Museum shops, science teachers and gift shops want a cheap toy that shows sunlight turning into movement. The product is a solar powered vibrating grasshopper toy. It trembles and wanders over a smooth, dry table or windowsill when the sun reaches it, and stops when it is shaded. Buyers don't want to change batteries or look for a switch. It should read at once as a grasshopper, with six thin legs, bright eyes and long feelers that tremble.

It is sold finished and also as a kit. A pupil must be able to complete the kit by hand, without tools, glue or soldering.

The maker is a plastic toy factory. Its tools may have at most one core that moves sideways. Assembly is bench labour, with no fixtures to hold pieces while something sets. The toy has to fit nothing outside itself.

| Need | Target or limit |
|---|---|
| Yearly volume | 300,000 |
| Factory cost, finished | at most US$1.00 |
| Size over body and legs, feelers aside | at most 65 x 35 x 20 mm (length, width, height) |
| Mass | at most 7 g |
| Light | starts unaided and lifts its feet in a quarter of full sun (250 W/m²) |
| Kit | completed by hand, without tools |
| Safety | EN 71-1, for ages 8 and up |

# The design

**How hard it has to shake**

The whole toy lifts only if the shaking force exceeds its weight. At 6.1 g the toy weighs 0.0061 × 9.81 = 0.060 N. The hard case is a quarter of full sun, where the motor must both start and turn fast enough.

A capacitor with a trigger circuit would run in weaker light, in bursts. It also needs a circuit board and more soldering, which a US$1.00 toy can't carry. I connect the motor straight to the solar panel, so shade is the switch.

**Matching motor and panel**

The motor is a bought coreless vibration motor, 6 mm across and 10 mm long, with a tungsten half-cylinder on its shaft. The weight is 0.37 g, and its mass times offset is about 0.235 g·mm. At 10,000 rpm (1,047 rad/s) it pulls 0.235 × 10⁻⁶ × 1,047² = 0.26 N, over four times the toy's weight. Lift begins at √(0.060 / (0.235 × 10⁻⁶)) = 505 rad/s, about 4,800 rpm.

To start, the motor must raise that weight: 0.235 × 10⁻⁶ × 9.81 = 0.0023 mN·m. At 0.75 mN·m per amp this takes 3 mA, on top of the 10 mA that the motor uses itself. The panel gives up to 70 mA in full sun, so a quarter gives at most about 17 mA against the 13 mA needed. An iron-cored motor sticks at its poles and usually needs several times that current.

One solar cell gives about 0.55 V. Less 10 mA × 13 Ω, that leaves 0.42 V. At the rated 11,000 rpm for 1.07 V (1.2 V less the same loss), that is 4,300 rpm in full sun, short of the 4,800 rpm needed to lift. Two cells in series give 1.1 V and about 10,000 rpm. I buy them as one epoxy-potted panel, 35 x 21 mm.

There is no gearing. The motor's two sintered sleeves sit 5.4 mm apart, and the pull acts 2.9 mm behind the rear one. That sleeve carries 0.26 × 8.3 / 5.4 = 0.40 N, or 0.4 MPa on a 0.8 x 1.2 mm bearing.

**Which way the shaft lies**

An upright shaft pulls only sideways, with no upward pull to lift the feet. It also stacks 14 mm of motor and weight on 2 mm of floor clearance, a 1 mm floor and a 2 mm panel. That makes 19 mm of the 20 allowed, before any running gap. A shaft across the body needs 14 mm inside a trunk that is 10.6 mm wide. So the shaft lies along the body, where it shakes the toy up and sideways. The weight turns just ahead of the tail, with 0.55 mm around it in the rear stop.

**Legs that survive the shaking**

The worst case is a landing on one rear heel with weight and pull together, 0.32 N. The heel is 27.6 mm out from the leg's root, so 0.7 mm wire sees 0.32 × 27.6 / 0.0337 = 262 MPa. The hip's tight bend raises that to 322 MPa; hard 301 wire, 1,275 MPa or more in tension, endures about 425 MPa. ABS of that thickness would break, and at 20 MPa it would have to be about 1.65 mm thick and would still be less stiff. I use 301 stainless spring wire.

Each leg, with the loop at its toe, is bent in one plane, so one form serves both sides. There are three forms for six legs. The toy stands on its front and rear heels, and the middle feet hang about 2 mm clear, so scatter in the middle pair can't lift the others.

With no fixtures, a leg must hold as soon as it is pushed in. Three flats in each 0.9 mm hole touch a 0.64 mm circle and crush onto the wire. A notch sets the leg's direction. A drop of thin glue makes the joint last.

**A trunk that opens without side cores**

The trunk is an ABS trough with 1.1 mm walls, 1.0 mm at the abdomen so that it can spring. It needs bridges over the head's peg, barbs over the motor and a tab at the tail, all of them undercut. Side cores would form them, but they cost money and exceed the tool limit. Instead, blades of the lower mould half rise through openings in the belly and form these undersides. The windows, the two rear rows of the grille and the large opening ahead of the tail are the result.

**Keeping the motor from rattling**

Any looseness turns shaking into noise. The can lies in a round bed with at most 0.2 mm of end play, under two pairs of barbs. Each wall opens 0.4 mm as the can passes and stays 0.18 mm open, so it presses on the can. ABS slackens under steady strain, sooner in hot sun, so the grip must be tested after heating, and the 0.18 mm enlarged if it fades. A 1.4 mm post on the front stop fits between the leads and blocks the weight if the motor is put in backwards.

**Holding the panel with the head**

Screws need a tool. Gluing the panel to the rim would bring glue into the kit. I slide its rear edge under the tail's tab and lay it on a foam pad. The head's tab then traps the front edge. The pad is 2 mm thick and squeezed to 1.4 mm. It holds the panel 0.5 mm above the rim and up against both tabs, which absorbs 0.4 mm of scatter either way.

The head, also ABS, has a peg that snaps under the trunk's last bridge. Its barb needs the one side core that the tool limit allows.

**Leads, eyes and feelers**

Two 0.5 mm leads run from the panel through a 1.4 mm way under the pad to the motor's front end, with a loop of slack. They stay ahead of the motor, away from the weight. Recesses 0.7 mm deep in the shoulders clear the panel's corner solder beads.

The eyes are bought 6 mm googly eyes on flats at the cheeks. The feelers are one 260 mm length of soft sheathed copper wire, threaded through the face as a hairpin and curled by hand. Whether they tremble visibly has to be seen on a sample.

**Order of assembly**

1. The factory presses and glues the legs into the trunk, threads the feelers through the head and loops their tips, and solders the motor to the panel. Kits are sold in this state.
2. The motor clicks into the abdomen and the leads go into their way.
3. The pad closes the way, and the panel swings down onto it.
4. The head is pushed home and the eyes are stuck on.
5. The feet are levelled and the toy is tried under a lamp.

The head's catch is square, so a pull won't release it. I accept that the toy isn't made to be opened for repair.

**Check against the brief**

- **Volume: to be tested.** 300,000 a year is 1,200 a day over 250 days. One cavity per moulding at an assumed 30 s cycle needs 10 hours. Wire forming and die cutting suit the number too.
- **Cost: not costed.** The direct circuit, the trunk tool without side cores, the shared leg forms and the lack of screws all serve it. Motor, panel and bench time must be priced against the US$1.00 before tools are ordered.
- **Size: met**, at about 57 x 32 x 18 mm over body and legs, within 65 x 35 x 20 mm. The feelers arch to about 75 mm above the floor.
- **Mass: met**, at 6.1 g of the 7 g allowed.
- **Light: to be tested.** I estimate 7,500 rpm in a quarter of full sun, which pulls 0.15 N against 0.060 N. Warm cells will lower that. Friction in the sleeves counts too: at a coefficient of 0.1, lift takes 6.6 mA besides the motor's own 10 mA, nearly all of the 17 mA. Before release that current must be measured, and a stronger panel chosen if it runs short.
- **Kit without tools: to be tested.** The motor should click in at about 35 N, which is firm for a young thumb. Weaker barbs would risk rattle, so if pupils can't manage it, the barbs need a gentler lead-in. The leads come soldered, and pad and eyes stick by themselves.
- **EN 71-1: to be tested.** The legs are tumbled to take the burrs off their cut ends, and those ends and the feelers' are the points to watch. Even without a burr, such thin wire can prick a finger or an eye, so the toes and the feelers' tips are turned back into closed loops, 3.5 mm and 2.5 mm across, whose cut ends stop within 0.2 mm of the wire. Kits therefore come with the feelers already threaded and looped, which costs some bench labour.

The motor is open to the air through the grille, so the toy suits only dry places.

design.py (build123d, millimetres) builds the pieces and their assembly, and ends with product, the parts list, where each made piece names the folder of its shop programs. Its other words: bodies: what moves as one, the first standing still; joins: how the copies of a body hold; joints: a tree, each at 0 in the pose drawn; flexible: thin and springy; rattles: tumbles in a closed room; cables: drawn only; order: each copy with the way it comes from, and how far; show: about six seconds of the product at work; flexes: a piece that bends as the hinge; in_place: wound, tied or threaded where it sits; yearly: how many are made in a year; spec: the ratings, loads, sizes and flows of such a product; turn: leaves its place by turning; drives: what moves each axis.

FILE: design.py
"""Solar grasshopper: a solar panel drives a pager motor with an unbalanced weight, and the toy shivers along on six wire legs."""
import functools
import math

from build123d import *

# Trunk and head share one origin: the middle of the trunk's top edge at the neck. +Y runs to the tail.

WALL, ABDOMEN_WALL = 1.1, 1  # the abdomen is thinner, so that it springs over the motor
DRAFT = 1.0
SLOPE = math.tan(math.radians(DRAFT))
BELLY_FULLNESS = 2.3  # 2 is an ellipse
BROW_FULLNESS = 3.3
SNOUT_FULLNESS = 1.8  # the chin narrows towards the nose
HOOD_FULLNESS = 2.1
DEEP, WIDE = 12, 6  # how far cuts and ribs reach down and out, past the trunk's skin

# Trunk: rows of (y, half width, bottom)
STEP_Y, STEP_Z, STEP_RISE = 15, -10.2, 58  # the thorax ends in a slanted face, which shows as a crescent
THORAX_END = 18
CAGE_END = 29.8
HOOD_Y = 35.6
TAIL_Y, TAIL_Z = 41.4, -1.2
THORAX = [(0, 5.3, -9.6), (8, 5.3, -10.1), (THORAX_END, 5.3, STEP_Z)]
ABDOMEN = [(STEP_Y, 5.2, -8.3), (19, 5.2, -8.3), (24, 5.2, -8.3), (CAGE_END, 5.1, -8.3), (HOOD_Y, 4.5, -7.4)]
HOOD = [(HOOD_Y, 4.5, -7.4, 3), (37.1, 4.1, -6.6, 2.3), (38.5, 3.5, -5.7, 1.5), (39.7, 2.7, -4.7, 0.6),
        (40.7, 1.7, -3.5, -0.2), (41.2, 0.9, -2.5, -0.7), (TAIL_Y, 0.3, -1.6, -1)]  # with the height of the top
RAIL_FRONT_Z, RAIL_REAR_Z, RAIL_ROOT_R = -3.8, -1.8, 1.2
HOOD_HOLLOW = [(HOOD_Y, 3.1, 1.2), (37.1, 2.9, 0.9), (38.5, 2.3, 0.1), (39.7, 1.5, -1.1), (40.5, 0.7, -2.3)]  # y, half width, top
TAB_W, TAB_EDGE_R = 4.2, 0.6
TAIL_TAB_TIP = 33
TAIL_TAB_UNDER, TAIL_TAB_ROOT, TAIL_TAB_TOP, TAIL_TAB_RUN_OUT = 2.4, 1.75, 4.2, (38.2, 1.3)
DIMPLE_D, DIMPLE_Y, DIMPLE_Z, DIMPLE_TILT = 2, 37.2, 2, 35
SHOULDER_X, SHOULDER_Y, SHOULDER_R, SHOULDER_DROP = 5.7, 3.3, 2.9, 0.5
RELIEF_D, RELIEF_DEPTH = 4.2, 0.7  # in each shoulder's rim, under the panel's solder bead

# Leg bosses
BOSS_X, BOSS_PITCH = 4.75, 6
BOSS_D, BOSS_TOP_D, BOSS_DEPTH, BOSS_EDGE_R, BOSS_BLEND_R = 3.2, 3.7, 7.5, 0.4, 0.6
BOSS_INNER_D = 2.8
LEG_HOLE_D, LEG_PRESS = 0.9, 0.06  # three flats in the hole are this much tighter than the wire, and crush as it is pushed in
NOTCH_W, NOTCH_MOUTH, NOTCH_FLARE_Z, NOTCH_L = 0.75, 1.1, -6.1, 2.5

# Belly openings
WINDOW_W, WINDOW_L, WINDOW_Y, WINDOW_PITCH = 3.6, 2.1, 1.5, 3.55
WINDOWS = [WINDOW_Y + k * WINDOW_PITCH for k in range(3)]
GRILLE_L, GRILLE_Y, GRILLE_PITCH, SPINE_W = 1.9, 19.2, 3.6, 1.7
GRILLE = [(GRILLE_Y + k * GRILLE_PITCH, reach) for k, reach in enumerate((46, 70, 88))]  # y, degrees up the side

# Inside of the trunk
SOCKET_D, SOCKET_L, SOCKET_Z, SADDLE_Z = 2.4, 12.5, -7.2, -6.5
SOCKET_DIP = 0.4  # room for the peg to bend
KEY_ROOF, PASS_ROOF, CATCH_ROOF = -5.2, -5.8, -6.4  # undersides of the three bridges over the peg
BRIDGES = list(zip(WINDOWS, (KEY_ROOF, PASS_ROOF, CATCH_ROOF)))
BRIDGE_T = WINDOW_L - 0.15
RIB_T, LEAD_WAY_W, LEAD_WAY_Z = 1.1, 1.4, -4.5
PAD_RIBS = [WINDOWS[1] + WINDOW_L / 2 + k * WINDOW_PITCH for k in range(3)]
BED_TOP, STOP_TOP = -6.9, -6
POST_W, POST_TOP = 1.4, -3.2  # stands between the leads, and in the way of the weight if the motor is turned round
CLIP_L, CLIP_BARB, CLIP_PINCH, CLIP_TOP = 1.5, 0.4, 0.18, -0.8  # each wall opens by the barb, and stays open by the pinch
BED_PLAY, MOTOR_PLAY, WEIGHT_GAP = 0.06, 0.2, 0.55

# Head
NECK_GAP = 0.1
HEAD_L, HEAD_HALF, HEAD_TOP, HEAD_BOTTOM, NOSE_Z = 7.4, 5.4, 3.35, -9.5, -0.7
HEAD_CURVES = (2.2, 2.3, 1.6)  # fullness of cheek, crown and chin towards the nose
HEAD_WALL, HEAD_ROOF = 1.1, 2
HEAD_TAB_L, HEAD_TAB_UNDER, HEAD_TAB_TOP, HEAD_TAB_RUN_OUT = 2.4, 2.35, 3.6, (-3.4, 2.5)
PEG_D, PEG_TIP_D, PEG_ROOT_L, PEG_L = 2.25, 1.4, 4, 12.2
PEG_Z = SOCKET_Z - (SOCKET_D - PEG_D) / 2  # the peg lies on the socket's floor
KEY_L, CRUSH_W, CRUSH_H, CRUSH = 3.5, 0.6, 0.2, 0.05
BARB_W, BARB_H, BARB_PLAY = 1.2, 0.5, 0.05
EYE_AT, EYE_FORWARD, EYE_DOWN = (4.45, -3.2, -1.3), 23, 6
FEELER_X, FEELER_Z = 1.2, -0.4
FEELER_HOLE_D, FEELER_PRESS, FUNNEL_D = 0.65, 0.06, 1.2  # three flats in each hole squeeze the sheath; inside it opens into a funnel

# Googly eyes, 6 mm craft size
EYE_D, EYE_BACK_T, FILM_T, PUPIL_D = 6, 0.4, 0.15, 2.2
SKIRT_D, SKIRT_TOP_D, SKIRT_H, DOME_D, DOME_H = 5.5, 4.9, 1.3, 4.2, 3.2

# Antenna wire, 30 AWG with its sheath: each half is a row of (angle, radius) from the face outward
FEELER_D, FEELER_LEAN = 0.5, 16
SWAY = 3  # degrees each way
FOLD_Y, FEELER_SHANK = -6.5, 0.8  # the fold is drawn into the funnels, and the first bends begin at the face
LOOP_TURN = 300  # degrees: toes and feeler tips turn back until the cut end all but meets the wire
FEELER_TIP = (LOOP_TURN, 1)
FEELER_LEFT = [(51, 1.6), (101, 31.5), (51, 59), (50, 17), FEELER_TIP]
FEELER_RIGHT = [(50, 1.6), (81, 37), (62, 45), (79, 10.5), FEELER_TIP]

# Legs: thigh, shin, foot, rise of the thigh, bend at the knee, bend at the ankle
LEG_D, HIP_Z = 0.7, -6.5
LEG_BEND_R = 2 * LEG_D  # the tightest bend that spring wire takes
LEG_ROOT = 6
FRONT_LEG = (11, 11.2, 3.6, 27, 90, 90)
MIDDLE_LEG = (12.5, 11.5, 3.6, 27, 90, 85)
REAR_LEG = (16.5, 18.3, 3, 21, 70, 85)
FRONT_HIP, MIDDLE_HIP, REAR_HIP = HIPS = [((k + 1) * BOSS_PITCH, splay) for k, splay in enumerate((145, 29, 17))]  # y, degrees from astern

# Solar panel, bought potted: the resin's heights are from the board's top
PANEL_W, PANEL_L, PANEL_Y, BOARD_T = 21, 35, 0.3, 0.8
PANEL_LIFT = 0.5  # the pad holds the panel up against both tabs; this gap takes 0.4 of scatter in panel and tabs
RESIN_EDGE, RESIN_CROWN, RESIN_RAMP = 0.3, 1.2, 4
CELL_W, CELL_L, CELL_T, CELL_X, CELL_Y = 7.2, 30, 0.2, 3.8, 3.1
FINGER_W, FINGER_T, FINGER_PITCH = 0.16, 0.03, 3.8
RIBBON_W, RIBBON_T, RIBBON_R, RIBBON_Y = 0.8, 0.1, 0.2, 3.7
RIBBON_FROM, RIBBON_X, RIBBON_HOLE_D = 0.6, 9.1, 1.1
BEAD_D, BEAD_H = 2.4, 0.5
SPOT_X, SPOT_Y = 2.4, 2.6  # solder spots for the leads
PAD_W, PAD_L, PAD_T, PAD_CORNER_R = 6.5, 9, 2, 0.5  # it fits between the four front bosses, which hold it sideways
PAD_Y, PAD_SQUEEZE = PAD_RIBS[1], 0.3
PAD_RIB_Z = PANEL_LIFT - PAD_T * (1 - PAD_SQUEEZE)

# Coreless vibration motor, catalogue size 0610
MOTOR_D, MOTOR_L, MOTOR_Z = 6, 10, -4.1
MOTOR_FACE = GRILLE[2][0] + GRILLE_L
CAN_T, CAP_L, SHAFT_D, AIR_GAP = 0.25, 1.0, 0.8, 0.1
TUBE_D, TUBE_L, BUSH_D, BUSH_L = 2, 6.6, 1.5, 1.2
MAGNET_D, MAGNET_L, COIL_T, HUB_T = 4.3, 5.5, 0.35, 0.5
COMMUTATOR_D, COMMUTATOR_L, BRUSH_T = 1.3, 1.2, 0.15
WEIGHT_R, WEIGHT_L, WEIGHT_HUB_D, WEIGHT_OFF = 1.9, 3.4, 1.8, 0.6
LEAD_D, LEAD_X, LEAD_LOOP_R = 0.5, 1.5, 1.7


def arch(half, mid, crest, fullness, steps=8):
    """Half of a rounded section, from one side over the crest to the other."""
    turns = [k * math.pi / steps for k in range(steps + 1)]
    reach = [(abs(math.cos(t)) ** fullness + abs(math.sin(t)) ** fullness) ** (-1 / fullness) for t in turns]
    points = [Vector(half * r * math.cos(t), mid + (crest - mid) * r * math.sin(t)) for t, r in zip(turns, reach)]
    rise = Vector(0, (crest - mid) * math.pi / steps)
    return Edge.make_spline(points, [rise, -rise], parameters=list(range(steps + 1)), scale=False)


def section(y, half, bottom, top=None, mid=0, above=HOOD_FULLNESS, below=BELLY_FULLNESS):
    """A section across the body, widest at mid; without a top it ends flat there."""
    with BuildSketch(Plane.XZ.offset(-y)) as outline:
        with BuildLine():
            add(arch(half, mid, bottom, below))
            if top is None:
                Line((-half, mid), (half, mid))
            else:
                add(arch(half, mid, top, above))
        make_face()
    return outline.sketch


def across(points, width):
    """A side outline of (y, z) points, extruded evenly to both sides."""
    with BuildPart() as prism:
        with BuildSketch(Plane.YZ):
            Polygon(*points, align=None)
        extrude(amount=width / 2, both=True)
    return prism.part


def rib(y, thick, foot, top):
    """A drafted rib across the trunk, centred on y."""
    lean = (top - foot) * SLOPE
    return across([(y - thick / 2 - lean, foot), (y + thick / 2 + lean, foot), (y + thick / 2, top), (y - thick / 2, top)], PANEL_W)


def slot(y0, y1, width, floor, round_floor=False):
    """A drafted slot along the trunk, open at the top; a round floor is centred on the height given."""
    with BuildPart() as cut:
        with BuildSketch(Plane.XZ.offset(-y0)):
            mouth = width / 2 - floor * SLOPE
            Polygon((-width / 2, floor), (width / 2, floor), (mouth, 0), (-mouth, 0), align=None)
            if round_floor:
                with Locations((0, floor)):
                    Circle(width / 2)
        extrude(amount=y0 - y1)
    return cut.part


def block(x0, x1, y0, y1, z0, z1):
    return Solid.make_box(x1 - x0, y1 - y0, z1 - z0, Plane((x0, y0, z0)))


def gripping_hole(bore, grip):
    """A round hole with three flats, which touch a circle of the diameter grip."""
    with BuildSketch() as hole:
        Circle(bore / 2)
        RegularPolygon(grip / 2, 3, major_radius=False, mode=Mode.INTERSECT)
    return hole.sketch


def hood_mid(y):
    """Height of the tail's widest line."""
    return TAIL_Z * (y - HOOD_Y) / (TAIL_Y - HOOD_Y)


@functools.cache
def hull(inset=0):
    """Thorax, step and abdomen as one solid; an inset gives the room inside."""
    step = Plane((0, STEP_Y, STEP_Z), z_dir=Vector(0, 0, 1).rotate(Axis.X, STEP_RISE)).offset(inset)
    thorax, abdomen = [[section(y, half - less, bottom + less) for y, half, bottom in rows]
                       for rows, less in ((THORAX, inset), (ABDOMEN, inset * ABDOMEN_WALL / WALL))]
    with BuildPart() as body:
        loft(thorax)
        split(bisect_by=step)
        loft(abdomen)
    return body.part


def shoulder(radius):
    """The left shoulder: a half barrel with a round end, flat on top."""
    with BuildPart() as bulge:
        with BuildSketch(Plane((0, SHOULDER_Y, -SHOULDER_DROP))):
            with BuildLine():
                Polyline((SHOULDER_X + radius, 0), (2, 0), (2, radius), (SHOULDER_X, radius))
                RadiusArc((SHOULDER_X, radius), (SHOULDER_X + radius, 0), radius)
            make_face()
        revolve(axis=Axis((0, SHOULDER_Y, -SHOULDER_DROP), (1, 0, 0)), revolution_arc=-180)
        extrude(bulge.faces().sort_by(Axis.Z)[-1], amount=SHOULDER_DROP, dir=(0, 0, 1))
    return bulge.part


def trims():
    """What is cut from the hull: the draft of the neck face, and all below the tail rails."""
    neck = across([(-1, 0), (0, 0), (DEEP * SLOPE, -DEEP), (-1, -DEEP)], PANEL_W)
    rail = (RAIL_REAR_Z - RAIL_FRONT_Z) / (TAIL_Y - CAGE_END)
    with BuildPart() as tail:
        add(across([(CAGE_END, RAIL_FRONT_Z), (TAIL_Y + 1, RAIL_REAR_Z + rail), (TAIL_Y + 1, -DEEP), (CAGE_END - 0.3, -DEEP)], PANEL_W))
        fillet(tail.edges().filter_by(Axis.X).sort_by_distance((0, CAGE_END, RAIL_FRONT_Z))[0], RAIL_ROOT_R)
    return [neck, tail.part]


def hood_hollow():
    """The scoop under the tail, which runs out towards its tip."""
    rows = [section(y, half, RAIL_FRONT_Z - 1, top, RAIL_FRONT_Z) for y, half, top in HOOD_HOLLOW]
    with BuildPart() as hollow:
        loft(rows)
    return hollow.part


def dimple():
    """The shallow round mark on the tail's back."""
    with BuildPart() as mark:
        with Locations((0, DIMPLE_Y, DIMPLE_Z)):
            Cylinder(DIMPLE_D / 2, 2 * DIMPLE_D)
        split(bisect_by=Plane((0, DIMPLE_Y, DIMPLE_Z), z_dir=Vector(0, 0, 1).rotate(Axis.X, -DIMPLE_TILT)))
    return mark.part


def bead_reliefs():
    with BuildPart() as reliefs:
        with Locations((RIBBON_X, RIBBON_Y, -RELIEF_DEPTH), (-RIBBON_X, RIBBON_Y, -RELIEF_DEPTH)):
            Cone(RELIEF_D / 2 - 0.1, RELIEF_D / 2 + 0.1, 2 * RELIEF_DEPTH, align=(Align.CENTER, Align.CENTER, Align.MIN))
    return reliefs.part.solids()


def grille_openings():
    """Two columns of three; each ends square to the wall, on a ray from the motor's axis."""
    with BuildPart() as openings:
        for y, reach in GRILLE:
            inner, outer = [(x, MOTOR_Z - x / math.tan(math.radians(reach))) for x in (SPINE_W / 2, WIDE)]
            with BuildSketch(Plane.XZ.offset(-y - GRILLE_L / 2)):
                Polygon(inner, (inner[0] - 8 * SLOPE, -DEEP), (outer[0], -DEEP), outer, align=None)
                mirror(about=Plane.YZ)
            extrude(amount=GRILLE_L / 2 + 0.3, both=True)
        add(Part([rib(y + GRILLE_L / 2, GRILLE_L, -DEEP, MOTOR_Z).solid() for y, _ in GRILLE]), mode=Mode.INTERSECT)
    return openings.part.solids()


def bridge(y, roof):
    """A drafted bridge over the peg; the window under it has the same flanks."""
    return rib(y + WINDOW_L / 2, BRIDGE_T, -DEEP, roof + WALL)


def key_bridge(y, roof):
    """The first bridge stands on two drafted cheeks beside the socket, which run forward into the neck wall"""
    top, half, lean = roof + WALL, SOCKET_D / 2 + WALL, DEEP * SLOPE
    with BuildPart() as span:
        add(block(-WIDE, WIDE, 0, y + WINDOW_L / 2, SADDLE_Z, top))
        add(slot(0, SOCKET_L, SOCKET_D, SOCKET_Z, True), mode=Mode.SUBTRACT)
        add(bridge(y, roof))
        with BuildSketch(Plane.XZ):
            Polygon((-half, top), (-half - lean, top - DEEP), (half + lean, top - DEEP), (half, top), align=None)
        extrude(amount=-SOCKET_L, mode=Mode.INTERSECT)
    return span.part


def belly_window(y, roof, width, top):
    """A drafted opening from below, up to the height top, under one bridge."""
    lean = (top + DEEP) * SLOPE
    with BuildPart() as window:
        with BuildSketch(Plane.XZ):
            Polygon((-width / 2, -DEEP), (width / 2, -DEEP), (width / 2 - lean, top), (lean - width / 2, top), align=None)
        extrude(amount=-SOCKET_L)
        add(bridge(y, roof), mode=Mode.INTERSECT)
    return window.part


def hips(hip):
    """Left and right places of a pair of legs; +X of each place points along the thigh."""
    y, splay = hip
    return [Location((side * BOSS_X, y, HIP_Z), (0, 0, 90 - side * splay)) for side in (1, -1)]


CLIP_YS = [y + GRILLE_L / 2 for y, _ in GRILLE[1:]]
CLIP_X = MOTOR_D / 2 - CLIP_BARB
CLIP_Z = MOTOR_Z + math.sqrt((MOTOR_D / 2) ** 2 - (CLIP_X + CLIP_PINCH) ** 2)
BOSSES = [(side * BOSS_X, y) for y, _ in HIPS for side in (1, -1)]
FRONT_STOP_Y = MOTOR_FACE - MOTOR_L - MOTOR_PLAY - RIB_T / 2


def clip_lanes():
    """The drafted flanks that the motor barbs share with the mould's blades under them."""
    return Part([rib(y, CLIP_L, -DEEP, 0).solid() for y in CLIP_YS])


def motor_clips():
    """Two pairs of barbs: each has a lead-in above, clicks over the motor's can and presses it into its bed."""
    foot, back = MOTOR_Z - 2, MOTOR_D / 2 + 1.4
    with BuildPart() as clips:
        for y in CLIP_YS:
            with BuildSketch(Plane.XZ.offset(-y)):
                Polygon((CLIP_X, CLIP_Z), (MOTOR_D / 2 + 0.2, MOTOR_Z + 0.2), (MOTOR_D / 2 + 0.25, foot), (back, foot), (back, CLIP_TOP),
                        (CLIP_X + 0.9, CLIP_TOP), (CLIP_X, CLIP_Z + 0.3), align=None)
                mirror(about=Plane.YZ)
            extrude(amount=CLIP_L, both=True)
        add(clip_lanes(), mode=Mode.INTERSECT)
    return clips.part.solids()


def pad_seat():
    """Three ribs and two rails, on whose tops the foam pad sticks; the leads pass between the rails."""
    inner, lean = SOCKET_D / 2 - SOCKET_Z * SLOPE + 0.1, DEEP * SLOPE
    with BuildPart() as seat:
        with BuildSketch(Plane.XZ.offset(-PAD_RIBS[0])):
            Polygon((inner, PAD_RIB_Z), (inner - lean, PAD_RIB_Z - DEEP), (inner + RIB_T + lean, PAD_RIB_Z - DEEP), (inner + RIB_T, PAD_RIB_Z), align=None)
            mirror(about=Plane.YZ)
        extrude(amount=PAD_RIBS[0] - PAD_RIBS[2])
        add([rib(y, RIB_T, -DEEP, PAD_RIB_Z) for y in PAD_RIBS])
        add(slot(0, STEP_Y, LEAD_WAY_W, LEAD_WAY_Z), mode=Mode.SUBTRACT)
    return seat.part


def motor_seat():
    """A low bed along the whole can, so that the walls can spring, with a stop at each end and the post on the front one."""
    with BuildPart() as rear_stop:
        add(block(-WIDE, WIDE, MOTOR_FACE, CAGE_END, -DEEP, STOP_TOP))
        add(slot(MOTOR_FACE, CAGE_END, 2 * (WEIGHT_R + WEIGHT_GAP), MOTOR_Z, True), mode=Mode.SUBTRACT)
    with BuildPart() as post:
        add(rib(FRONT_STOP_Y, RIB_T, -DEEP, POST_TOP))
        with BuildSketch(Plane.XZ.offset(-FRONT_STOP_Y)):
            Polygon((-POST_W / 2, POST_TOP), (-POST_W / 2 - DEEP * SLOPE, POST_TOP - DEEP),
                    (POST_W / 2 + DEEP * SLOPE, POST_TOP - DEEP), (POST_W / 2, POST_TOP), align=None)
        extrude(amount=RIB_T, both=True, mode=Mode.INTERSECT)
    with BuildPart() as seat:
        add(block(-WIDE, WIDE, FRONT_STOP_Y, MOTOR_FACE, -DEEP, BED_TOP))
        add(slot(FRONT_STOP_Y, MOTOR_FACE, MOTOR_D + BED_PLAY, MOTOR_Z + BED_PLAY / 2, True), mode=Mode.SUBTRACT)
        add(rib(FRONT_STOP_Y, RIB_T, -DEEP, POST_TOP) & block(-WIDE, WIDE, STEP_Y, MOTOR_FACE, -DEEP, STOP_TOP))
        add([post.part, rear_stop.part])
    return seat.part


@functools.cache
def trunk_room():
    """The open channel of the trunk, less all that stands in it."""
    with BuildPart() as saddles:
        add(block(-WIDE, WIDE, 0, PAD_RIBS[2], -DEEP, SADDLE_Z))
        add(slot(0, SOCKET_L, SOCKET_D, SOCKET_Z, True), mode=Mode.SUBTRACT)
        add(slot(PAD_RIBS[0], SOCKET_L, SOCKET_D - 0.1, SOCKET_Z - SOCKET_DIP, True), mode=Mode.SUBTRACT)
    with BuildPart() as room:
        add(hull(WALL))
        cup = shoulder(SHOULDER_R - WALL)
        add([cup, cup.mirror(Plane.YZ)])
        # neck wall, floor of the peg's socket and the three bridges over it
        add(rib(0, 2 * WALL, -DEEP, 0), mode=Mode.SUBTRACT)
        add(saddles.part, mode=Mode.SUBTRACT)
        add(key_bridge(*BRIDGES[0]), mode=Mode.SUBTRACT)
        add([bridge(y, roof) for y, roof in BRIDGES[1:]], mode=Mode.SUBTRACT)
        add(pad_seat(), mode=Mode.SUBTRACT)
        add(motor_seat(), mode=Mode.SUBTRACT)
        add(motor_clips(), mode=Mode.SUBTRACT)
        # inner halves of the leg bosses
        with Locations(*BOSSES):
            Cone(BOSS_INNER_D / 2 + DEEP * SLOPE, BOSS_INNER_D / 2, DEEP, align=(Align.CENTER, Align.CENTER, Align.MAX), mode=Mode.SUBTRACT)
    return room.part


def tail_tab():
    with BuildPart() as tab:
        with BuildSketch(Plane.YZ):
            with BuildLine():
                Polyline((TAIL_TAB_TIP + 0.4, TAIL_TAB_TOP), (TAIL_TAB_TIP, TAIL_TAB_UNDER + 0.3), (TAIL_TAB_TIP + 0.1, TAIL_TAB_UNDER),
                         (HOOD_Y, TAIL_TAB_ROOT), (HOOD_Y, 0.6), (TAIL_TAB_RUN_OUT[0], 0.6), TAIL_TAB_RUN_OUT)
                RadiusArc((TAIL_TAB_TIP + 0.4, TAIL_TAB_TOP), TAIL_TAB_RUN_OUT, 12)
            make_face()
        extrude(amount=TAB_W / 2, both=True)
        fillet(tab.edges().filter_by(GeomType.CIRCLE), TAB_EDGE_R)
    return tab.part


def leg_boss():
    with BuildPart() as boss:
        Cone(BOSS_D / 2, BOSS_TOP_D / 2, BOSS_DEPTH, align=(Align.CENTER, Align.CENTER, Align.MAX))
        fillet(boss.edges().sort_by(Axis.Z)[0], BOSS_EDGE_R)
    return boss.part


def leg_socket(rise):
    """About the hip: a notch that sets the way the thigh points, a saddle that the hip's bend seats on, a lead-in, and the hole that grips."""
    bend_z, mouth_z, saddle = LEG_BEND_R * math.tan(math.radians(90 + rise) / 2), -BOSS_DEPTH - HIP_Z - 0.2, LEG_BEND_R - LEG_D / 2
    hole = gripping_hole(LEG_HOLE_D, LEG_D - LEG_PRESS)
    with BuildPart() as socket:
        for z, width in ((bend_z - 0.3, NOTCH_W), (NOTCH_FLARE_Z - HIP_Z, NOTCH_W + 0.05), (mouth_z, NOTCH_MOUTH)):
            with BuildSketch(Plane.XY.offset(z)):
                Rectangle(NOTCH_L, width, align=(Align.MIN, Align.CENTER))
        loft(ruled=True)
        with BuildSketch(Plane.XZ):
            with Locations((LEG_BEND_R, bend_z)):
                Circle(saddle)
                Rectangle(NOTCH_L, 2 * saddle - 0.3, align=(Align.MIN, Align.CENTER))
        extrude(amount=NOTCH_MOUTH, both=True, mode=Mode.SUBTRACT)
        with BuildSketch(Plane.XZ):
            Polygon((0, mouth_z), (NOTCH_MOUTH / 2 + 0.05, mouth_z), (LEG_HOLE_D / 2 + 0.02, bend_z - 0.1), (LEG_HOLE_D / 4, bend_z + 0.3), (0, bend_z + 0.3), align=None)
        revolve(axis=Axis.Z)
        with BuildSketch(Plane.XY.offset(bend_z - 0.2)):
            add(hole)
        extrude(amount=WALL - bend_z - HIP_Z)
    return socket.part


def leg_sockets():
    return [place * leg_socket(sizes[3]) for sizes, hip in zip((FRONT_LEG, MIDDLE_LEG, REAR_LEG), HIPS) for place in hips(hip)]


@functools.cache
def make_trunk():
    hood = [section(y, half, bottom, top, hood_mid(y)) for y, half, bottom, top in HOOD]
    with BuildPart() as trunk:
        add(hull())
        boss = leg_boss()
        with Locations(*BOSSES):
            add(boss)
        # the bosses blend into the flanks of the thorax, and the last pair into the abdomen
        roots = trunk.edges(Select.NEW).filter_by(lambda edge: edge.bounding_box().size.Z > BOSS_DEPTH / 2).sort_by(Axis.Y)
        fillet(roots[:-2], BOSS_BLEND_R)
        fillet([trunk.edges().sort_by_distance(edge.center())[0] for edge in roots[-2:]], BOSS_BLEND_R)
        loft(hood)
        add(tail_tab())
        add([shoulder(SHOULDER_R), shoulder(SHOULDER_R).mirror(Plane.YZ)])
        add(trunk_room(), mode=Mode.SUBTRACT)
        add([*trims(), hood_hollow(), dimple(), *bead_reliefs()], mode=Mode.SUBTRACT)
        # socket for the head's peg, and the belly windows under its bridges
        add(slot(-1, WALL + 0.3, SOCKET_D, SOCKET_Z, True), mode=Mode.SUBTRACT)
        for y, roof in BRIDGES:
            add(belly_window(y, roof, WINDOW_W, SOCKET_Z), mode=Mode.SUBTRACT)
            add(belly_window(y, roof, SOCKET_D + 0.25, roof), mode=Mode.SUBTRACT)
        add(grille_openings(), mode=Mode.SUBTRACT)
        add(leg_sockets(), mode=Mode.SUBTRACT)
    return trunk.part


@functools.cache
def skull(inset=0):
    """The head's dome; an inset gives the hollow in its back."""
    rows = []
    for turn in (0, 13, 26, 39, 52, 64, 75, 85):
        along = math.sin(math.radians(turn))
        cheek, crown, chin = [(1 - along ** n) ** (1 / n) * (1 - 0.03 * along) for n in HEAD_CURVES]
        rows.append(section(-NECK_GAP - along * (HEAD_L - inset), (HEAD_HALF - inset) * cheek, NOSE_Z + (HEAD_BOTTOM + inset - NOSE_Z) * chin,
                            NOSE_Z + (HEAD_TOP - inset - NOSE_Z) * crown, NOSE_Z * (1 - crown),
                            BROW_FULLNESS, BELLY_FULLNESS + (SNOUT_FULLNESS - BELLY_FULLNESS) * along))
    with BuildPart() as dome:
        loft(rows)
    return dome.part


def cheek(side, inset=0):
    """The flat that an eye sticks on; its Y points up."""
    forward, down = math.radians(EYE_FORWARD), math.radians(EYE_DOWN)
    normal = Vector(side * math.cos(forward) * math.cos(down), -math.sin(forward) * math.cos(down), -math.sin(down))
    return Plane(Vector(side * EYE_AT[0], *EYE_AT[1:]) - normal * inset, x_dir=Vector(0, 0, 1).cross(normal), z_dir=normal)


def head_tab():
    """The tab is thickest at the neck face, where the mould parts, and is drafted both ways from there."""
    neck, tip, lean = -NECK_GAP, HEAD_TAB_L - NECK_GAP, HEAD_TAB_L * SLOPE
    with BuildPart() as tab:
        with BuildSketch(Plane.YZ):
            with BuildLine():
                Polyline(HEAD_TAB_RUN_OUT, (HEAD_TAB_RUN_OUT[0], HEAD_TAB_UNDER - lean), (neck, HEAD_TAB_UNDER - lean), (neck, HEAD_TAB_TOP))
                TangentArc((neck, HEAD_TAB_TOP), HEAD_TAB_RUN_OUT, tangent=(-1, -SLOPE))
            make_face()
        extrude(amount=TAB_W / 2, both=True)
        fillet(tab.edges().filter_by(GeomType.CIRCLE), TAB_EDGE_R)
        for y, less in ((neck, 0), (tip, lean)):
            with BuildSketch(Plane.XZ.offset(-y)) as outline:
                with Locations((0, (HEAD_TAB_TOP + HEAD_TAB_UNDER - lean) / 2)):
                    Rectangle(TAB_W - 2 * less, HEAD_TAB_TOP - HEAD_TAB_UNDER + lean - 2 * less)
                fillet(outline.vertices().group_by(Axis.Y)[-1], TAB_EDGE_R)
        loft()
    return tab.part


KEY_TOP = KEY_ROOF + CRUSH - CRUSH_H


@functools.cache
def head_room():
    """The hollow in the head's back: cored down into the chin on both sides of the peg's boss, with a funnel and a hole for each antenna."""
    hole = gripping_hole(FEELER_HOLE_D, FEELER_D - FEELER_PRESS)
    with BuildPart() as room:
        add(skull(HEAD_WALL))
        for side in (1, -1):
            split(bisect_by=cheek(side, HEAD_WALL), keep=Keep.BOTTOM)
        split(bisect_by=Plane((0, 0, HEAD_ROOF), z_dir=(0, -SLOPE, 1)), keep=Keep.BOTTOM)
        for y in (0, HEAD_L):
            with BuildSketch(Plane.XZ.offset(y)):
                with Locations((0, KEY_TOP + CRUSH_H + y * SLOPE + 0.05)):
                    Rectangle(PEG_D + 0.1 + 2 * y * SLOPE, DEEP, align=(Align.CENTER, Align.MAX))
        loft(mode=Mode.SUBTRACT)
        holes = [(FEELER_X, FEELER_Z), (-FEELER_X, FEELER_Z)]
        with Locations(Plane.XZ.offset(-FOLD_Y)), Locations(*holes):
            Cone(FUNNEL_D / 2, (FEELER_D - FEELER_PRESS) / 2 - 0.01, FUNNEL_D / 2, align=(Align.CENTER, Align.CENTER, Align.MAX))
        with BuildSketch(Plane.XZ.offset(-FOLD_Y - FUNNEL_D / 2)), Locations(*holes):
            add(hole, rotation=90)
        extrude(amount=2 * HEAD_WALL)
    return room.part


def head_peg():
    """A stiff, keyed root and a tapered shank, which bends down to let its barb under the trunk's last bridge."""
    catch = WINDOWS[2] + (WINDOW_L + BRIDGE_T) / 2 + WALL * SLOPE + BARB_PLAY  # behind the rear edge of that bridge
    root, crest = -NECK_GAP, CATCH_ROOF + BARB_H
    with BuildPart() as peg:
        with BuildSketch(Plane.XY.offset(PEG_Z)):
            Polygon((0, root), (PEG_D / 2, root), (PEG_D / 2, PEG_ROOT_L), (PEG_TIP_D / 2, PEG_L - 0.4), (PEG_TIP_D / 4, PEG_L), (0, PEG_L), align=None)
        revolve(axis=Axis((0, 0, PEG_Z), (0, 1, 0)))
        # the key keeps the head upright, and its crush rib takes up the play under the first bridge
        add(across([(root, PEG_Z), (KEY_L, PEG_Z), (KEY_L, KEY_TOP - 0.5), (KEY_L - 0.5, KEY_TOP), (root, KEY_TOP)], PEG_D))
        add(across([(root, KEY_TOP), (KEY_L - 0.6, KEY_TOP), (KEY_L - 1, KEY_TOP + CRUSH_H), (root, KEY_TOP + CRUSH_H)], CRUSH_W))
        # barb: 30 degrees to go in, and a square face that a pull can't cam out
        land, nose = catch + 0.2, PEG_L - 0.1
        add(across([(catch, PEG_Z), (nose, PEG_Z), (nose, crest - (nose - land) * math.tan(math.radians(30))), (land, crest), (catch, crest)], BARB_W))
    return peg.part


@functools.cache
def make_head():
    with BuildPart() as head:
        add(skull())
        for side in (1, -1):
            split(bisect_by=cheek(side), keep=Keep.BOTTOM)
        add(head_tab())
        add(head_room(), mode=Mode.SUBTRACT)
        add(head_peg())
    return head.part


def leg_points(thigh, shin, foot, rise, knee, ankle):
    """Root, hip, knee, ankle and toe of a leg in its own plane, with the hip at the origin."""
    points = [Vector(0, 0, LEG_ROOT), Vector(0, 0, 0)]
    for length, angle in ((thigh, rise), (shin, rise - knee), (foot, rise - knee + ankle)):
        points.append(points[-1] + Vector(length, 0, 0).rotate(Axis.Y, -angle))
    return points


def leg(sizes):
    """A leg's wire, with the toe turned up and back into a closed loop."""
    points, turn = leg_points(*sizes), math.radians(LOOP_TURN)
    toe, ahead = points[-1], (points[-1] - points[-2]).normalized()
    up = ahead.rotate(Axis.Y, -90)
    with BuildPart() as wire:
        with BuildLine() as path:
            FilletPolyline(*points, radius=LEG_BEND_R)
            ThreePointArc(*[toe + (ahead * math.sin(t) + up * (1 - math.cos(t))) * LEG_BEND_R for t in (0, turn / 2, turn)])
        with BuildSketch(Plane.XY.offset(LEG_ROOT)):
            Circle(LEG_D / 2)
        sweep(path=path.line)
    return wire.part


def make_front_leg():
    return leg(FRONT_LEG)


def make_middle_leg():
    return leg(MIDDLE_LEG)


def make_rear_leg():
    return leg(REAR_LEG)


def feeler_arcs(side, bends):
    """One antenna from the face outward: start, middle and end of each arc, then the heading and the inward way at the tip."""
    at, ahead = Vector(side * FEELER_X, FOLD_Y - FEELER_SHANK, FEELER_Z), Vector(0, -1, 0)
    inward = Vector(0, 0, 1).rotate(Axis.Y, side * FEELER_LEAN)
    arcs = []
    for angle, radius in bends:
        turn = math.radians(angle)
        arcs.append([at + (ahead * math.sin(t) + inward * (1 - math.cos(t))) * radius for t in (0, turn / 2, turn)])
        at, ahead, inward = arcs[-1][2], ahead * math.cos(turn) + inward * math.sin(turn), inward * math.cos(turn) - ahead * math.sin(turn)
    return arcs, ahead, inward


def make_antennae():
    """One length of soft sheathed wire: both ends are threaded out through the face, the fold is drawn tight, and they are curled and looped by hand."""
    (left, heading, _), (right, *_) = feeler_arcs(1, FEELER_LEFT), feeler_arcs(-1, FEELER_RIGHT)
    fold = [Vector(FEELER_X, FOLD_Y, FEELER_Z), Vector(0, FOLD_Y + FEELER_X, FEELER_Z), Vector(-FEELER_X, FOLD_Y, FEELER_Z)]
    with BuildPart() as wire:
        with BuildLine() as path:
            for arc in left[::-1]:
                ThreePointArc(*arc[::-1])
            Line(left[0][0], fold[0])
            ThreePointArc(*fold)
            Line(fold[2], right[0][0])
            for arc in right:
                ThreePointArc(*arc)
        with BuildSketch(Plane(left[-1][2], z_dir=heading)):
            Circle(FEELER_D / 2)
        sweep(path=path.line)
    return wire.part


def make_panel_board():
    with BuildPart() as board:
        with BuildSketch():
            with Locations((0, PANEL_Y + PANEL_L / 2)):
                Rectangle(PANEL_W, PANEL_L)
            with Locations((RIBBON_X, RIBBON_Y), (-RIBBON_X, RIBBON_Y)):
                Circle(RIBBON_HOLE_D / 2, mode=Mode.SUBTRACT)
        extrude(amount=BOARD_T)
    return board.part


def make_solar_cell():
    with BuildPart() as cell:
        Box(CELL_W, CELL_L, CELL_T, align=(Align.CENTER, Align.MIN, Align.MIN))
    return cell.part


def make_cell_contact():
    """The cell's silver front contact: two collector fingers on a busbar."""
    with BuildPart() as contact:
        with BuildSketch(Plane.XY.offset(CELL_T)):
            with Locations((0, RIBBON_Y - CELL_Y)):
                Rectangle(CELL_W - 0.4, RIBBON_W)
                with GridLocations(FINGER_PITCH, 0, 2, 1):
                    Rectangle(FINGER_W, CELL_L - 1, align=(Align.CENTER, Align.MIN))
        extrude(amount=FINGER_T)
    return contact.part


RIBBON_Z = BOARD_T + CELL_T + FINGER_T + RIBBON_T / 2


def make_ribbon():
    """Tinned strip from a cell's busbar down through the board."""
    with BuildPart() as ribbon:
        with BuildLine(Plane.XZ) as path:
            FilletPolyline((RIBBON_FROM, RIBBON_Z), (RIBBON_X, RIBBON_Z), (RIBBON_X, 0), radius=RIBBON_R + RIBBON_T / 2)
        with BuildSketch(Plane.YZ.offset(RIBBON_FROM)):
            with Locations((0, RIBBON_Z)):
                Rectangle(RIBBON_W, RIBBON_T)
        sweep(path=path.line)
    return ribbon.part


def make_solder_bead():
    """Under the board: one on the end of each ribbon and one on each lead."""
    with BuildPart() as bead:
        with BuildSketch(Plane.XZ):
            with BuildLine():
                Polyline((BEAD_D / 2, 0), (0, 0), (0, -BEAD_H))
                TangentArc((0, -BEAD_H), (BEAD_D / 2, 0), tangent=(1, 0))
            make_face()
        revolve(axis=Axis.Z)
    return bead.part


BEADS = [Pos(side * x, y, 0) for x, y in ((RIBBON_X, RIBBON_Y), (SPOT_X, SPOT_Y)) for side in (1, -1)]
CELLS = [Pos(side * CELL_X, CELL_Y, BOARD_T) for side in (1, -1)]
RIBBONS = [Pos(0, RIBBON_Y, 0) * Rot(0, 0, turn) for turn in (0, 180)]


def make_resin_cover():
    """Clear epoxy, poured over the cells; it runs out thin at all four edges."""
    edge, crown, half = BOARD_T + RESIN_EDGE, BOARD_T + RESIN_CROWN, PANEL_W / 2
    front, rear = PANEL_Y, PANEL_Y + PANEL_L
    potted = [place * piece for place in CELLS for piece in (make_solar_cell(), make_cell_contact())] + [place * make_ribbon() for place in RIBBONS]
    with BuildPart() as resin:
        with BuildSketch(Plane.XZ.offset(-front)):
            with BuildLine():
                Polyline((-half, edge), (-half, BOARD_T), (half, BOARD_T), (half, edge))
                Bezier((-half, edge), (-half + 2.2, crown), (-half + 5, crown + 0.1), (half - 5, crown + 0.1), (half - 2.2, crown), (half, edge))
            make_face()
        extrude(amount=-PANEL_L)
        with BuildSketch(Plane.YZ):
            with BuildLine():
                Polyline((front, edge + 0.05), (front, 0), (rear, 0), (rear, edge + 0.05))
                RadiusArc((front, edge + 0.05), (front + RESIN_RAMP, crown + 0.1), 10)
                Line((front + RESIN_RAMP, crown + 0.1), (rear - RESIN_RAMP, crown + 0.1))
                RadiusArc((rear - RESIN_RAMP, crown + 0.1), (rear, edge + 0.05), 10)
            make_face()
        extrude(amount=PANEL_W, both=True, mode=Mode.INTERSECT)
        add(potted, mode=Mode.SUBTRACT)
    return resin.part


def make_foam_pad():
    with BuildPart() as pad:
        with BuildSketch():
            RectangleRounded(PAD_W, PAD_L, PAD_CORNER_R)
        extrude(amount=PAD_T)
    return pad.part


def turned(*outline):
    """A round piece from its (radius, z) outline."""
    with BuildPart() as piece:
        with BuildSketch(Plane.XZ):
            Polygon(*outline, align=None)
        revolve(axis=Axis.Z)
    return piece.part


def sleeve(outer, bore, z0, z1):
    return turned((bore / 2, z0), (outer / 2, z0), (outer / 2, z1), (bore / 2, z1))


# The motor's parts have their shaft along +Z, from the can's face at z = 0.
CAN_BORE = MOTOR_D - 2 * CAN_T
HUB_Z = -TUBE_L - AIR_GAP


def make_motor_can():
    r, end = MOTOR_D / 2, CAP_L / 2 - MOTOR_L
    return turned((BUSH_D / 2, 0), (r - 0.2, 0), (r, -0.2), (r, end), (r - CAN_T, end), (r - CAN_T, -CAN_T - 0.1),
                  (TUBE_D / 2, -CAN_T - 0.1), (TUBE_D / 2, -TUBE_L), (BUSH_D / 2, -TUBE_L))


def make_motor_magnet():
    return sleeve(MAGNET_D, TUBE_D, -TUBE_L + 0.2, -TUBE_L + 0.2 + MAGNET_L)


def make_motor_bearing():
    return sleeve(BUSH_D, SHAFT_D + 0.04, -BUSH_L, 0)


def make_motor_end_cap():
    floor, step = CAP_L - MOTOR_L, CAP_L / 2 - MOTOR_L
    with BuildPart() as cap:
        add(turned((0, -MOTOR_L), (MOTOR_D / 2, -MOTOR_L), (MOTOR_D / 2, step), (CAN_BORE / 2, step), (CAN_BORE / 2, floor), (0, floor)))
        with BuildSketch(Plane.XY.offset(floor)):
            with GridLocations(COMMUTATOR_D + BRUSH_T + 0.02, 0, 2, 1):
                Rectangle(BRUSH_T, 3)
        extrude(amount=COMMUTATOR_L)
    return cap.part


def make_motor_rotor():
    """Shaft with its commutator and the hub that carries the coil."""
    tip, hub, rear = WEIGHT_OFF + WEIGHT_L, MAGNET_D / 2 + 1.5 * AIR_GAP, HUB_Z - HUB_T
    return turned((0, tip), (SHAFT_D / 2, tip), (SHAFT_D / 2, HUB_Z), (hub, HUB_Z), (hub, rear), (COMMUTATOR_D / 2, rear),
                  (COMMUTATOR_D / 2, rear - COMMUTATOR_L - 0.4), (0, rear - COMMUTATOR_L - 0.4))


def make_motor_coil():
    bore = MAGNET_D + 3 * AIR_GAP
    return sleeve(bore + 2 * COIL_T, bore, HUB_Z - HUB_T, -0.7)


def make_eccentric_weight():
    """Half-round tungsten weight, staked on the shaft by the motor's maker."""
    with BuildPart() as weight:
        with BuildSketch(Plane.XY.offset(WEIGHT_OFF)):
            Circle(WEIGHT_R)
            split(bisect_by=Plane.XZ, keep=Keep.BOTTOM)
            Circle(WEIGHT_HUB_D / 2)
            Circle(SHAFT_D / 2, mode=Mode.SUBTRACT)
        extrude(amount=WEIGHT_L)
    return weight.part


def make_eye_back():
    with BuildPart() as back:
        Cylinder(EYE_D / 2, EYE_BACK_T, align=(Align.CENTER, Align.CENTER, Align.MIN))
    return back.part


def make_eye_dome():
    """Formed film: a rim, a conical skirt and a smaller dome on it."""
    r, rim, step = DOME_D / 2, EYE_BACK_T + FILM_T, EYE_BACK_T + SKIRT_H
    centre = EYE_BACK_T + DOME_H - r
    with BuildPart() as dome:
        with BuildSketch(Plane.XZ):
            with BuildLine():
                outer = Vector(math.sqrt(r ** 2 - (step + FILM_T - centre) ** 2), step + FILM_T)
                inner = Vector(math.sqrt((r - FILM_T) ** 2 - (step - centre) ** 2), step)
                Polyline(inner, (SKIRT_TOP_D / 2 - FILM_T, step - FILM_T), (SKIRT_D / 2 - FILM_T, EYE_BACK_T), (EYE_D / 2, EYE_BACK_T), (EYE_D / 2, rim),
                         (SKIRT_D / 2, rim), (SKIRT_TOP_D / 2, step), outer)
                RadiusArc((0, centre + r), outer, r)
                Line((0, centre + r), (0, centre + r - FILM_T))
                RadiusArc((0, centre + r - FILM_T), inner, r - FILM_T)
            make_face()
        revolve(axis=Axis.Z)
    return dome.part


def make_pupil():
    with BuildPart() as bead:
        Sphere(PUPIL_D / 2)
    return bead.part


def heel(sizes, hip):
    """Centre of the ankle's bend, on which a leg stands."""
    *_, knee, ankle, toe = leg_points(*sizes)
    centre = ankle + ((knee - ankle).normalized() + (toe - ankle).normalized()).normalized() * (LEG_BEND_R / math.cos(math.radians(sizes[5] / 2)))
    return (hips(hip)[0] * Pos(centre)).position


# The toy stands nose down on its front and rear heels; the middle feet hang 2 mm clear.
FRONT_HEEL, REAR_HEEL = heel(FRONT_LEG, FRONT_HIP), heel(REAR_LEG, REAR_HIP)
PITCH = math.degrees(math.atan2(FRONT_HEEL.Z - REAR_HEEL.Z, REAR_HEEL.Y - FRONT_HEEL.Y))
STANCE = Pos(0, 0, LEG_BEND_R + LEG_D / 2 - FRONT_HEEL.rotate(Axis.X, PITCH).Z) * Rot(PITCH, 0, 0)
PANEL = STANCE * Pos(0, 0, PANEL_LIFT)
MOTOR = STANCE * Pos(0, MOTOR_FACE, MOTOR_Z) * Rot(-90, 0, 0)
EYES = [STANCE * cheek(side).location for side in (1, -1)]
PUPIL_Z = EYE_BACK_T + PUPIL_D / 2
PUPIL_DROP = math.sqrt((DOME_D / 2 - FILM_T - PUPIL_D / 2 - 0.01) ** 2 - (PUPIL_D / 2 - DOME_H + DOME_D / 2) ** 2)


def at(x, y, z):
    """A point of the body, as the toy stands."""
    return list((STANCE * Pos(x, y, z)).position)


def way(x, y, z):
    return list(Vector(x, y, z).rotate(Axis.X, PITCH))


def lead(side, colour):
    """From a solder bead under the panel, through the ribs below the pad, round a loop of slack beside the post, to the motor's end cap."""
    cap, way_x, way_z = MOTOR_FACE - MOTOR_L, LEAD_D / 2 + 0.05, LEAD_WAY_Z + LEAD_D
    loop = []
    for quarter, (x, drift) in enumerate(((0.85, 0.35), (LEAD_X, 0.2), (LEAD_X + 0.3, 0), (LEAD_X + 0.2, -0.1), (LEAD_X, 0))):
        turn = quarter * math.pi / 2
        loop.append(["trunk", at(side * x, cap - LEAD_D - LEAD_LOOP_R * (1 - math.sin(turn)), MOTOR_Z + LEAD_LOOP_R * (1 - math.cos(turn))),
                     way(side * drift, math.cos(turn), math.sin(turn))])
    return {"d": LEAD_D, "finish": colour, "through": [
        ["trunk", at(side * SPOT_X, SPOT_Y, PANEL_LIFT - BEAD_H), way(-side * 0.6, 0.1, -1)],
        ["trunk", at(side * way_x, PAD_RIBS[0] - RIB_T, way_z + LEAD_D), way(0, 1, -0.2)],
        ["trunk", at(side * way_x, PAD_RIBS[2] + RIB_T / 2, way_z), way(0, 1, 0)],
        *loop,
        ["trunk", at(side * LEAD_X, cap, MOTOR_Z), way(0, 1, 0)]]}

if __name__ == "__main__":
    front_leg, middle_leg, rear_leg = make_front_leg(), make_middle_leg(), make_rear_leg()
    assembly = Compound(children=[
        STANCE * make_trunk(),  # Trunk-1
        STANCE * make_head(),  # Head-1
        STANCE * make_antennae(),  # Antennae-1
        *[STANCE * place * front_leg for place in hips(FRONT_HIP)],  # Front leg
        *[STANCE * place * middle_leg for place in hips(MIDDLE_HIP)],  # Middle leg
        *[STANCE * place * rear_leg for place in hips(REAR_HIP)],  # Rear leg
        PANEL * Pos(0, PAD_Y, -PAD_T) * make_foam_pad(),  # Foam pad-1
        PANEL * make_panel_board(),  # Panel board-1
        *[PANEL * place * make_solar_cell() for place in CELLS],  # Solar cell
        *[PANEL * place * make_cell_contact() for place in CELLS],  # Cell contact
        *[PANEL * place * make_ribbon() for place in RIBBONS],  # Ribbon
        PANEL * make_resin_cover(),  # Resin cover-1
        *[PANEL * place * make_solder_bead() for place in BEADS],  # Solder bead
        MOTOR * make_motor_can(),  # Motor can-1
        MOTOR * make_motor_magnet(),  # Motor magnet-1
        *[MOTOR * Pos(0, 0, z) * make_motor_bearing() for z in (0, BUSH_L - TUBE_L)],  # Motor bearing
        MOTOR * make_motor_end_cap(),  # Motor end cap-1
        MOTOR * make_motor_rotor(),  # Motor rotor-1
        MOTOR * make_motor_coil(),  # Motor coil-1
        MOTOR * make_eccentric_weight(),  # Eccentric weight-1
        *[place * make_eye_back() for place in EYES],  # Eye back
        *[place * make_eye_dome() for place in EYES],  # Eye dome
        *[place * Pos(0, -PUPIL_DROP, PUPIL_Z) * make_pupil() for place in EYES],  # Pupil
    ])

GREEN = "#8fd41e plastic"
MOTOR_UNIT = "coreless low-current solar vibration motor 6 x 10, 1.2 V, 10 mA without load, 13 ohm, 11000 rpm, with weight and leads"
PANEL_UNIT = "epoxy-potted mini solar panel 35 x 21 x 2, two cells, 1.1 V 70 mA"
FEELER_WIRE = "green PVC-sheathed solid copper wire 30 AWG, 0.5 over the sheath, 260 mm off the reel"
EYE_UNIT = "self-adhesive googly eye 6 mm"
MOTOR_PARTS = ["Motor can-1", "Motor magnet-1", "Motor bearing-1", "Motor bearing-2", "Motor end cap-1", "Motor rotor-1", "Motor coil-1", "Eccentric weight-1"]
PANEL_PARTS = ["Panel board-1", "Resin cover-1", *(f"{name}-{k}" for name in ("Solar cell", "Cell contact", "Ribbon") for k in (1, 2)),
               *(f"Solder bead-{k + 1}" for k in range(len(BEADS)))]
LEGS = [f"{name} leg-{k}" for name in ("Front", "Middle", "Rear") for k in (1, 2)]

product = {
    "name": "Solar vibrating grasshopper",
    "yearly": 300000,
    "pieces": {
        "Trunk": {"folder": "trunk", "material": "ABS", "finish": GREEN},
        "Head": {"folder": "head", "material": "ABS", "finish": GREEN},
        "Antennae": {"bought": FEELER_WIRE, "material": "copper", "finish": "#1c9a50 plastic", "grams": 0.17, "flexible": True},
        "Front leg": {"folder": "front_leg", "material": "stainless spring steel 301", "finish": "stainless steel"},
        "Middle leg": {"folder": "middle_leg", "material": "stainless spring steel 301", "finish": "stainless steel"},
        "Rear leg": {"folder": "rear_leg", "material": "stainless spring steel 301", "finish": "stainless steel"},
        "Foam pad": {"folder": "foam_pad", "material": "foam", "finish": "white foam"},
        "Panel board": {"bought": PANEL_UNIT, "material": "phenolic laminate", "finish": "black plastic", "grams": 0.9},
        "Ribbon": {"bought": PANEL_UNIT, "material": "copper", "finish": "tin", "grams": 0.007},
        "Solar cell": {"bought": PANEL_UNIT, "material": "silicon", "finish": "#08070d plastic", "grams": 0.1},
        "Cell contact": {"bought": PANEL_UNIT, "material": "silver", "finish": "silver", "grams": 0.004},
        "Resin cover": {"bought": PANEL_UNIT, "material": "epoxy", "finish": "#66666f clear", "grams": 0.7},
        "Solder bead": {"bought": PANEL_UNIT, "material": "tin", "finish": "tin", "grams": 0.009},
        "Motor can": {"bought": MOTOR_UNIT, "material": "steel", "finish": "nickel", "grams": 0.42},
        "Motor magnet": {"bought": MOTOR_UNIT, "material": "NdFeB", "finish": "dark grey paint", "grams": 0.42},
        "Motor bearing": {"bought": MOTOR_UNIT, "material": "sintered bronze", "finish": "bronze", "grams": 0.01},
        "Motor end cap": {"bought": MOTOR_UNIT, "material": "PA6", "finish": "white plastic", "grams": 0.03},
        "Motor rotor": {"bought": MOTOR_UNIT, "material": "steel", "finish": "stainless steel", "grams": 0.07},
        "Motor coil": {"bought": MOTOR_UNIT, "material": "copper", "finish": "copper", "grams": 0.13},
        "Eccentric weight": {"bought": MOTOR_UNIT, "material": "tungsten alloy", "finish": "nickel", "grams": 0.37},
        "Eye back": {"bought": EYE_UNIT, "material": "PVC", "finish": "white plastic", "grams": 0.015},
        "Eye dome": {"bought": EYE_UNIT, "material": "PET", "finish": "clear", "grams": 0.01},
        "Pupil": {"bought": EYE_UNIT, "material": "PS", "finish": "black plastic", "grams": 0.006, "rattles": True},
    },
    "bodies": {"trunk": ["Trunk-1"], "rotor": ["Motor rotor-1", "Motor coil-1", "Eccentric weight-1"], "antennae": ["Antennae-1"]},
    "joins": [
        # One push seats each leg, and its hole's flats hold it with no jig; a drop of thin glue from above wicks down between them
        *[[name, "Trunk-1", "glue"] for name in LEGS],
        ["Antennae-1", "Head-1", "press"],
        ["Motor can-1", "Trunk-1", "snap"],
        ["Head-1", "Trunk-1", "snap"],
        ["Foam pad-1", "Trunk-1", "glue"],
        ["Foam pad-1", "Panel board-1", "glue"],
        *[[f"Solder bead-{k + 1}", "Panel board-1", "solder"] for k in range(len(BEADS))],
        *[[f"Eye back-{k}", "Head-1", "glue"] for k in (1, 2)],
    ],
    "joints": [
        {"name": "shaker", "type": "hinge", "on": "trunk", "moves": "rotor", "at": at(0, MOTOR_FACE, MOTOR_Z), "axis": way(0, 1, 0)},
        {"name": "antennae", "type": "hinge", "on": "trunk", "moves": "antennae", "at": at(0, FOLD_Y - FEELER_SHANK / 2, FEELER_Z), "axis": [1, 0, 0],
         "range": [-SWAY, SWAY], "flexes": "Antennae-1"}],
    # Estimated for 0.75 mN m per A, after the 10 mA that the motor takes itself: rated at 37 mA, peak at 47 mA; the speed is that in full sun.
    "drives": [{"joint": "shaker", "by": ["Motor can-1", "Motor rotor-1"], "rated": 0.00002, "peak": 0.000028, "speed": 60000, "brake": False}],
    # One rail: the panel, 1.1 V and up to 70 mA in full sun. The motor's own red and blue 32 AWG leads take it from two solder beads to the brushes.
    # There is no driver, switch or sensor: shade stops it.
    "cables": [lead(-1, "red plastic"), lead(1, "blue plastic")],
    "order": [
        {"put": ["Trunk-1"]},
        {"put": LEGS, "from": way(0, 0, -1), "travel": 12},
        # The leads are soldered to the panel first, so the panel hangs on them while motor and pad go in
        {"put": MOTOR_PARTS, "from": way(0, 0, 1), "travel": 12},
        # Both leads are laid in their way between the rails before the pad closes it
        {"put": ["Foam pad-1"], "from": way(0, 0, 1), "travel": 6},
        {"put": PANEL_PARTS, "turn": {"at": at(0, TAIL_TAB_TIP, TAIL_TAB_UNDER), "axis": [1, 0, 0], "angle": -4}, "path": [way(0, -3, 0), way(0, 0, 10)]},
        {"group": "head", "steps": [{"put": ["Head-1"]}, {"put": ["Antennae-1"], "in_place": "threaded"}]},
        {"put": ["@head"], "from": way(0, -1, 0), "travel": PEG_L + 3},
        *[{"put": [f"Eye back-{k}", f"Eye dome-{k}", f"Pupil-{k}"], "path": [way(*cheek(side).z_dir), way(side * 4, 0, 9)]}
          for k, side in ((1, 1), (2, -1))],
    ],
    "show": [{"move": {"shaker": 360}, "seconds": 1.2},
             *[{"move": {"shaker": 360 + 270 * k, "antennae": SWAY * (-1) ** k}, "seconds": 0.25, "steady": True} for k in range(1, 16)],
             {"move": {"shaker": 5040, "antennae": 0}, "seconds": 1}],
    "spec": {"grams": 6.1, "volts": 1.1, "watts": 0.06},
}
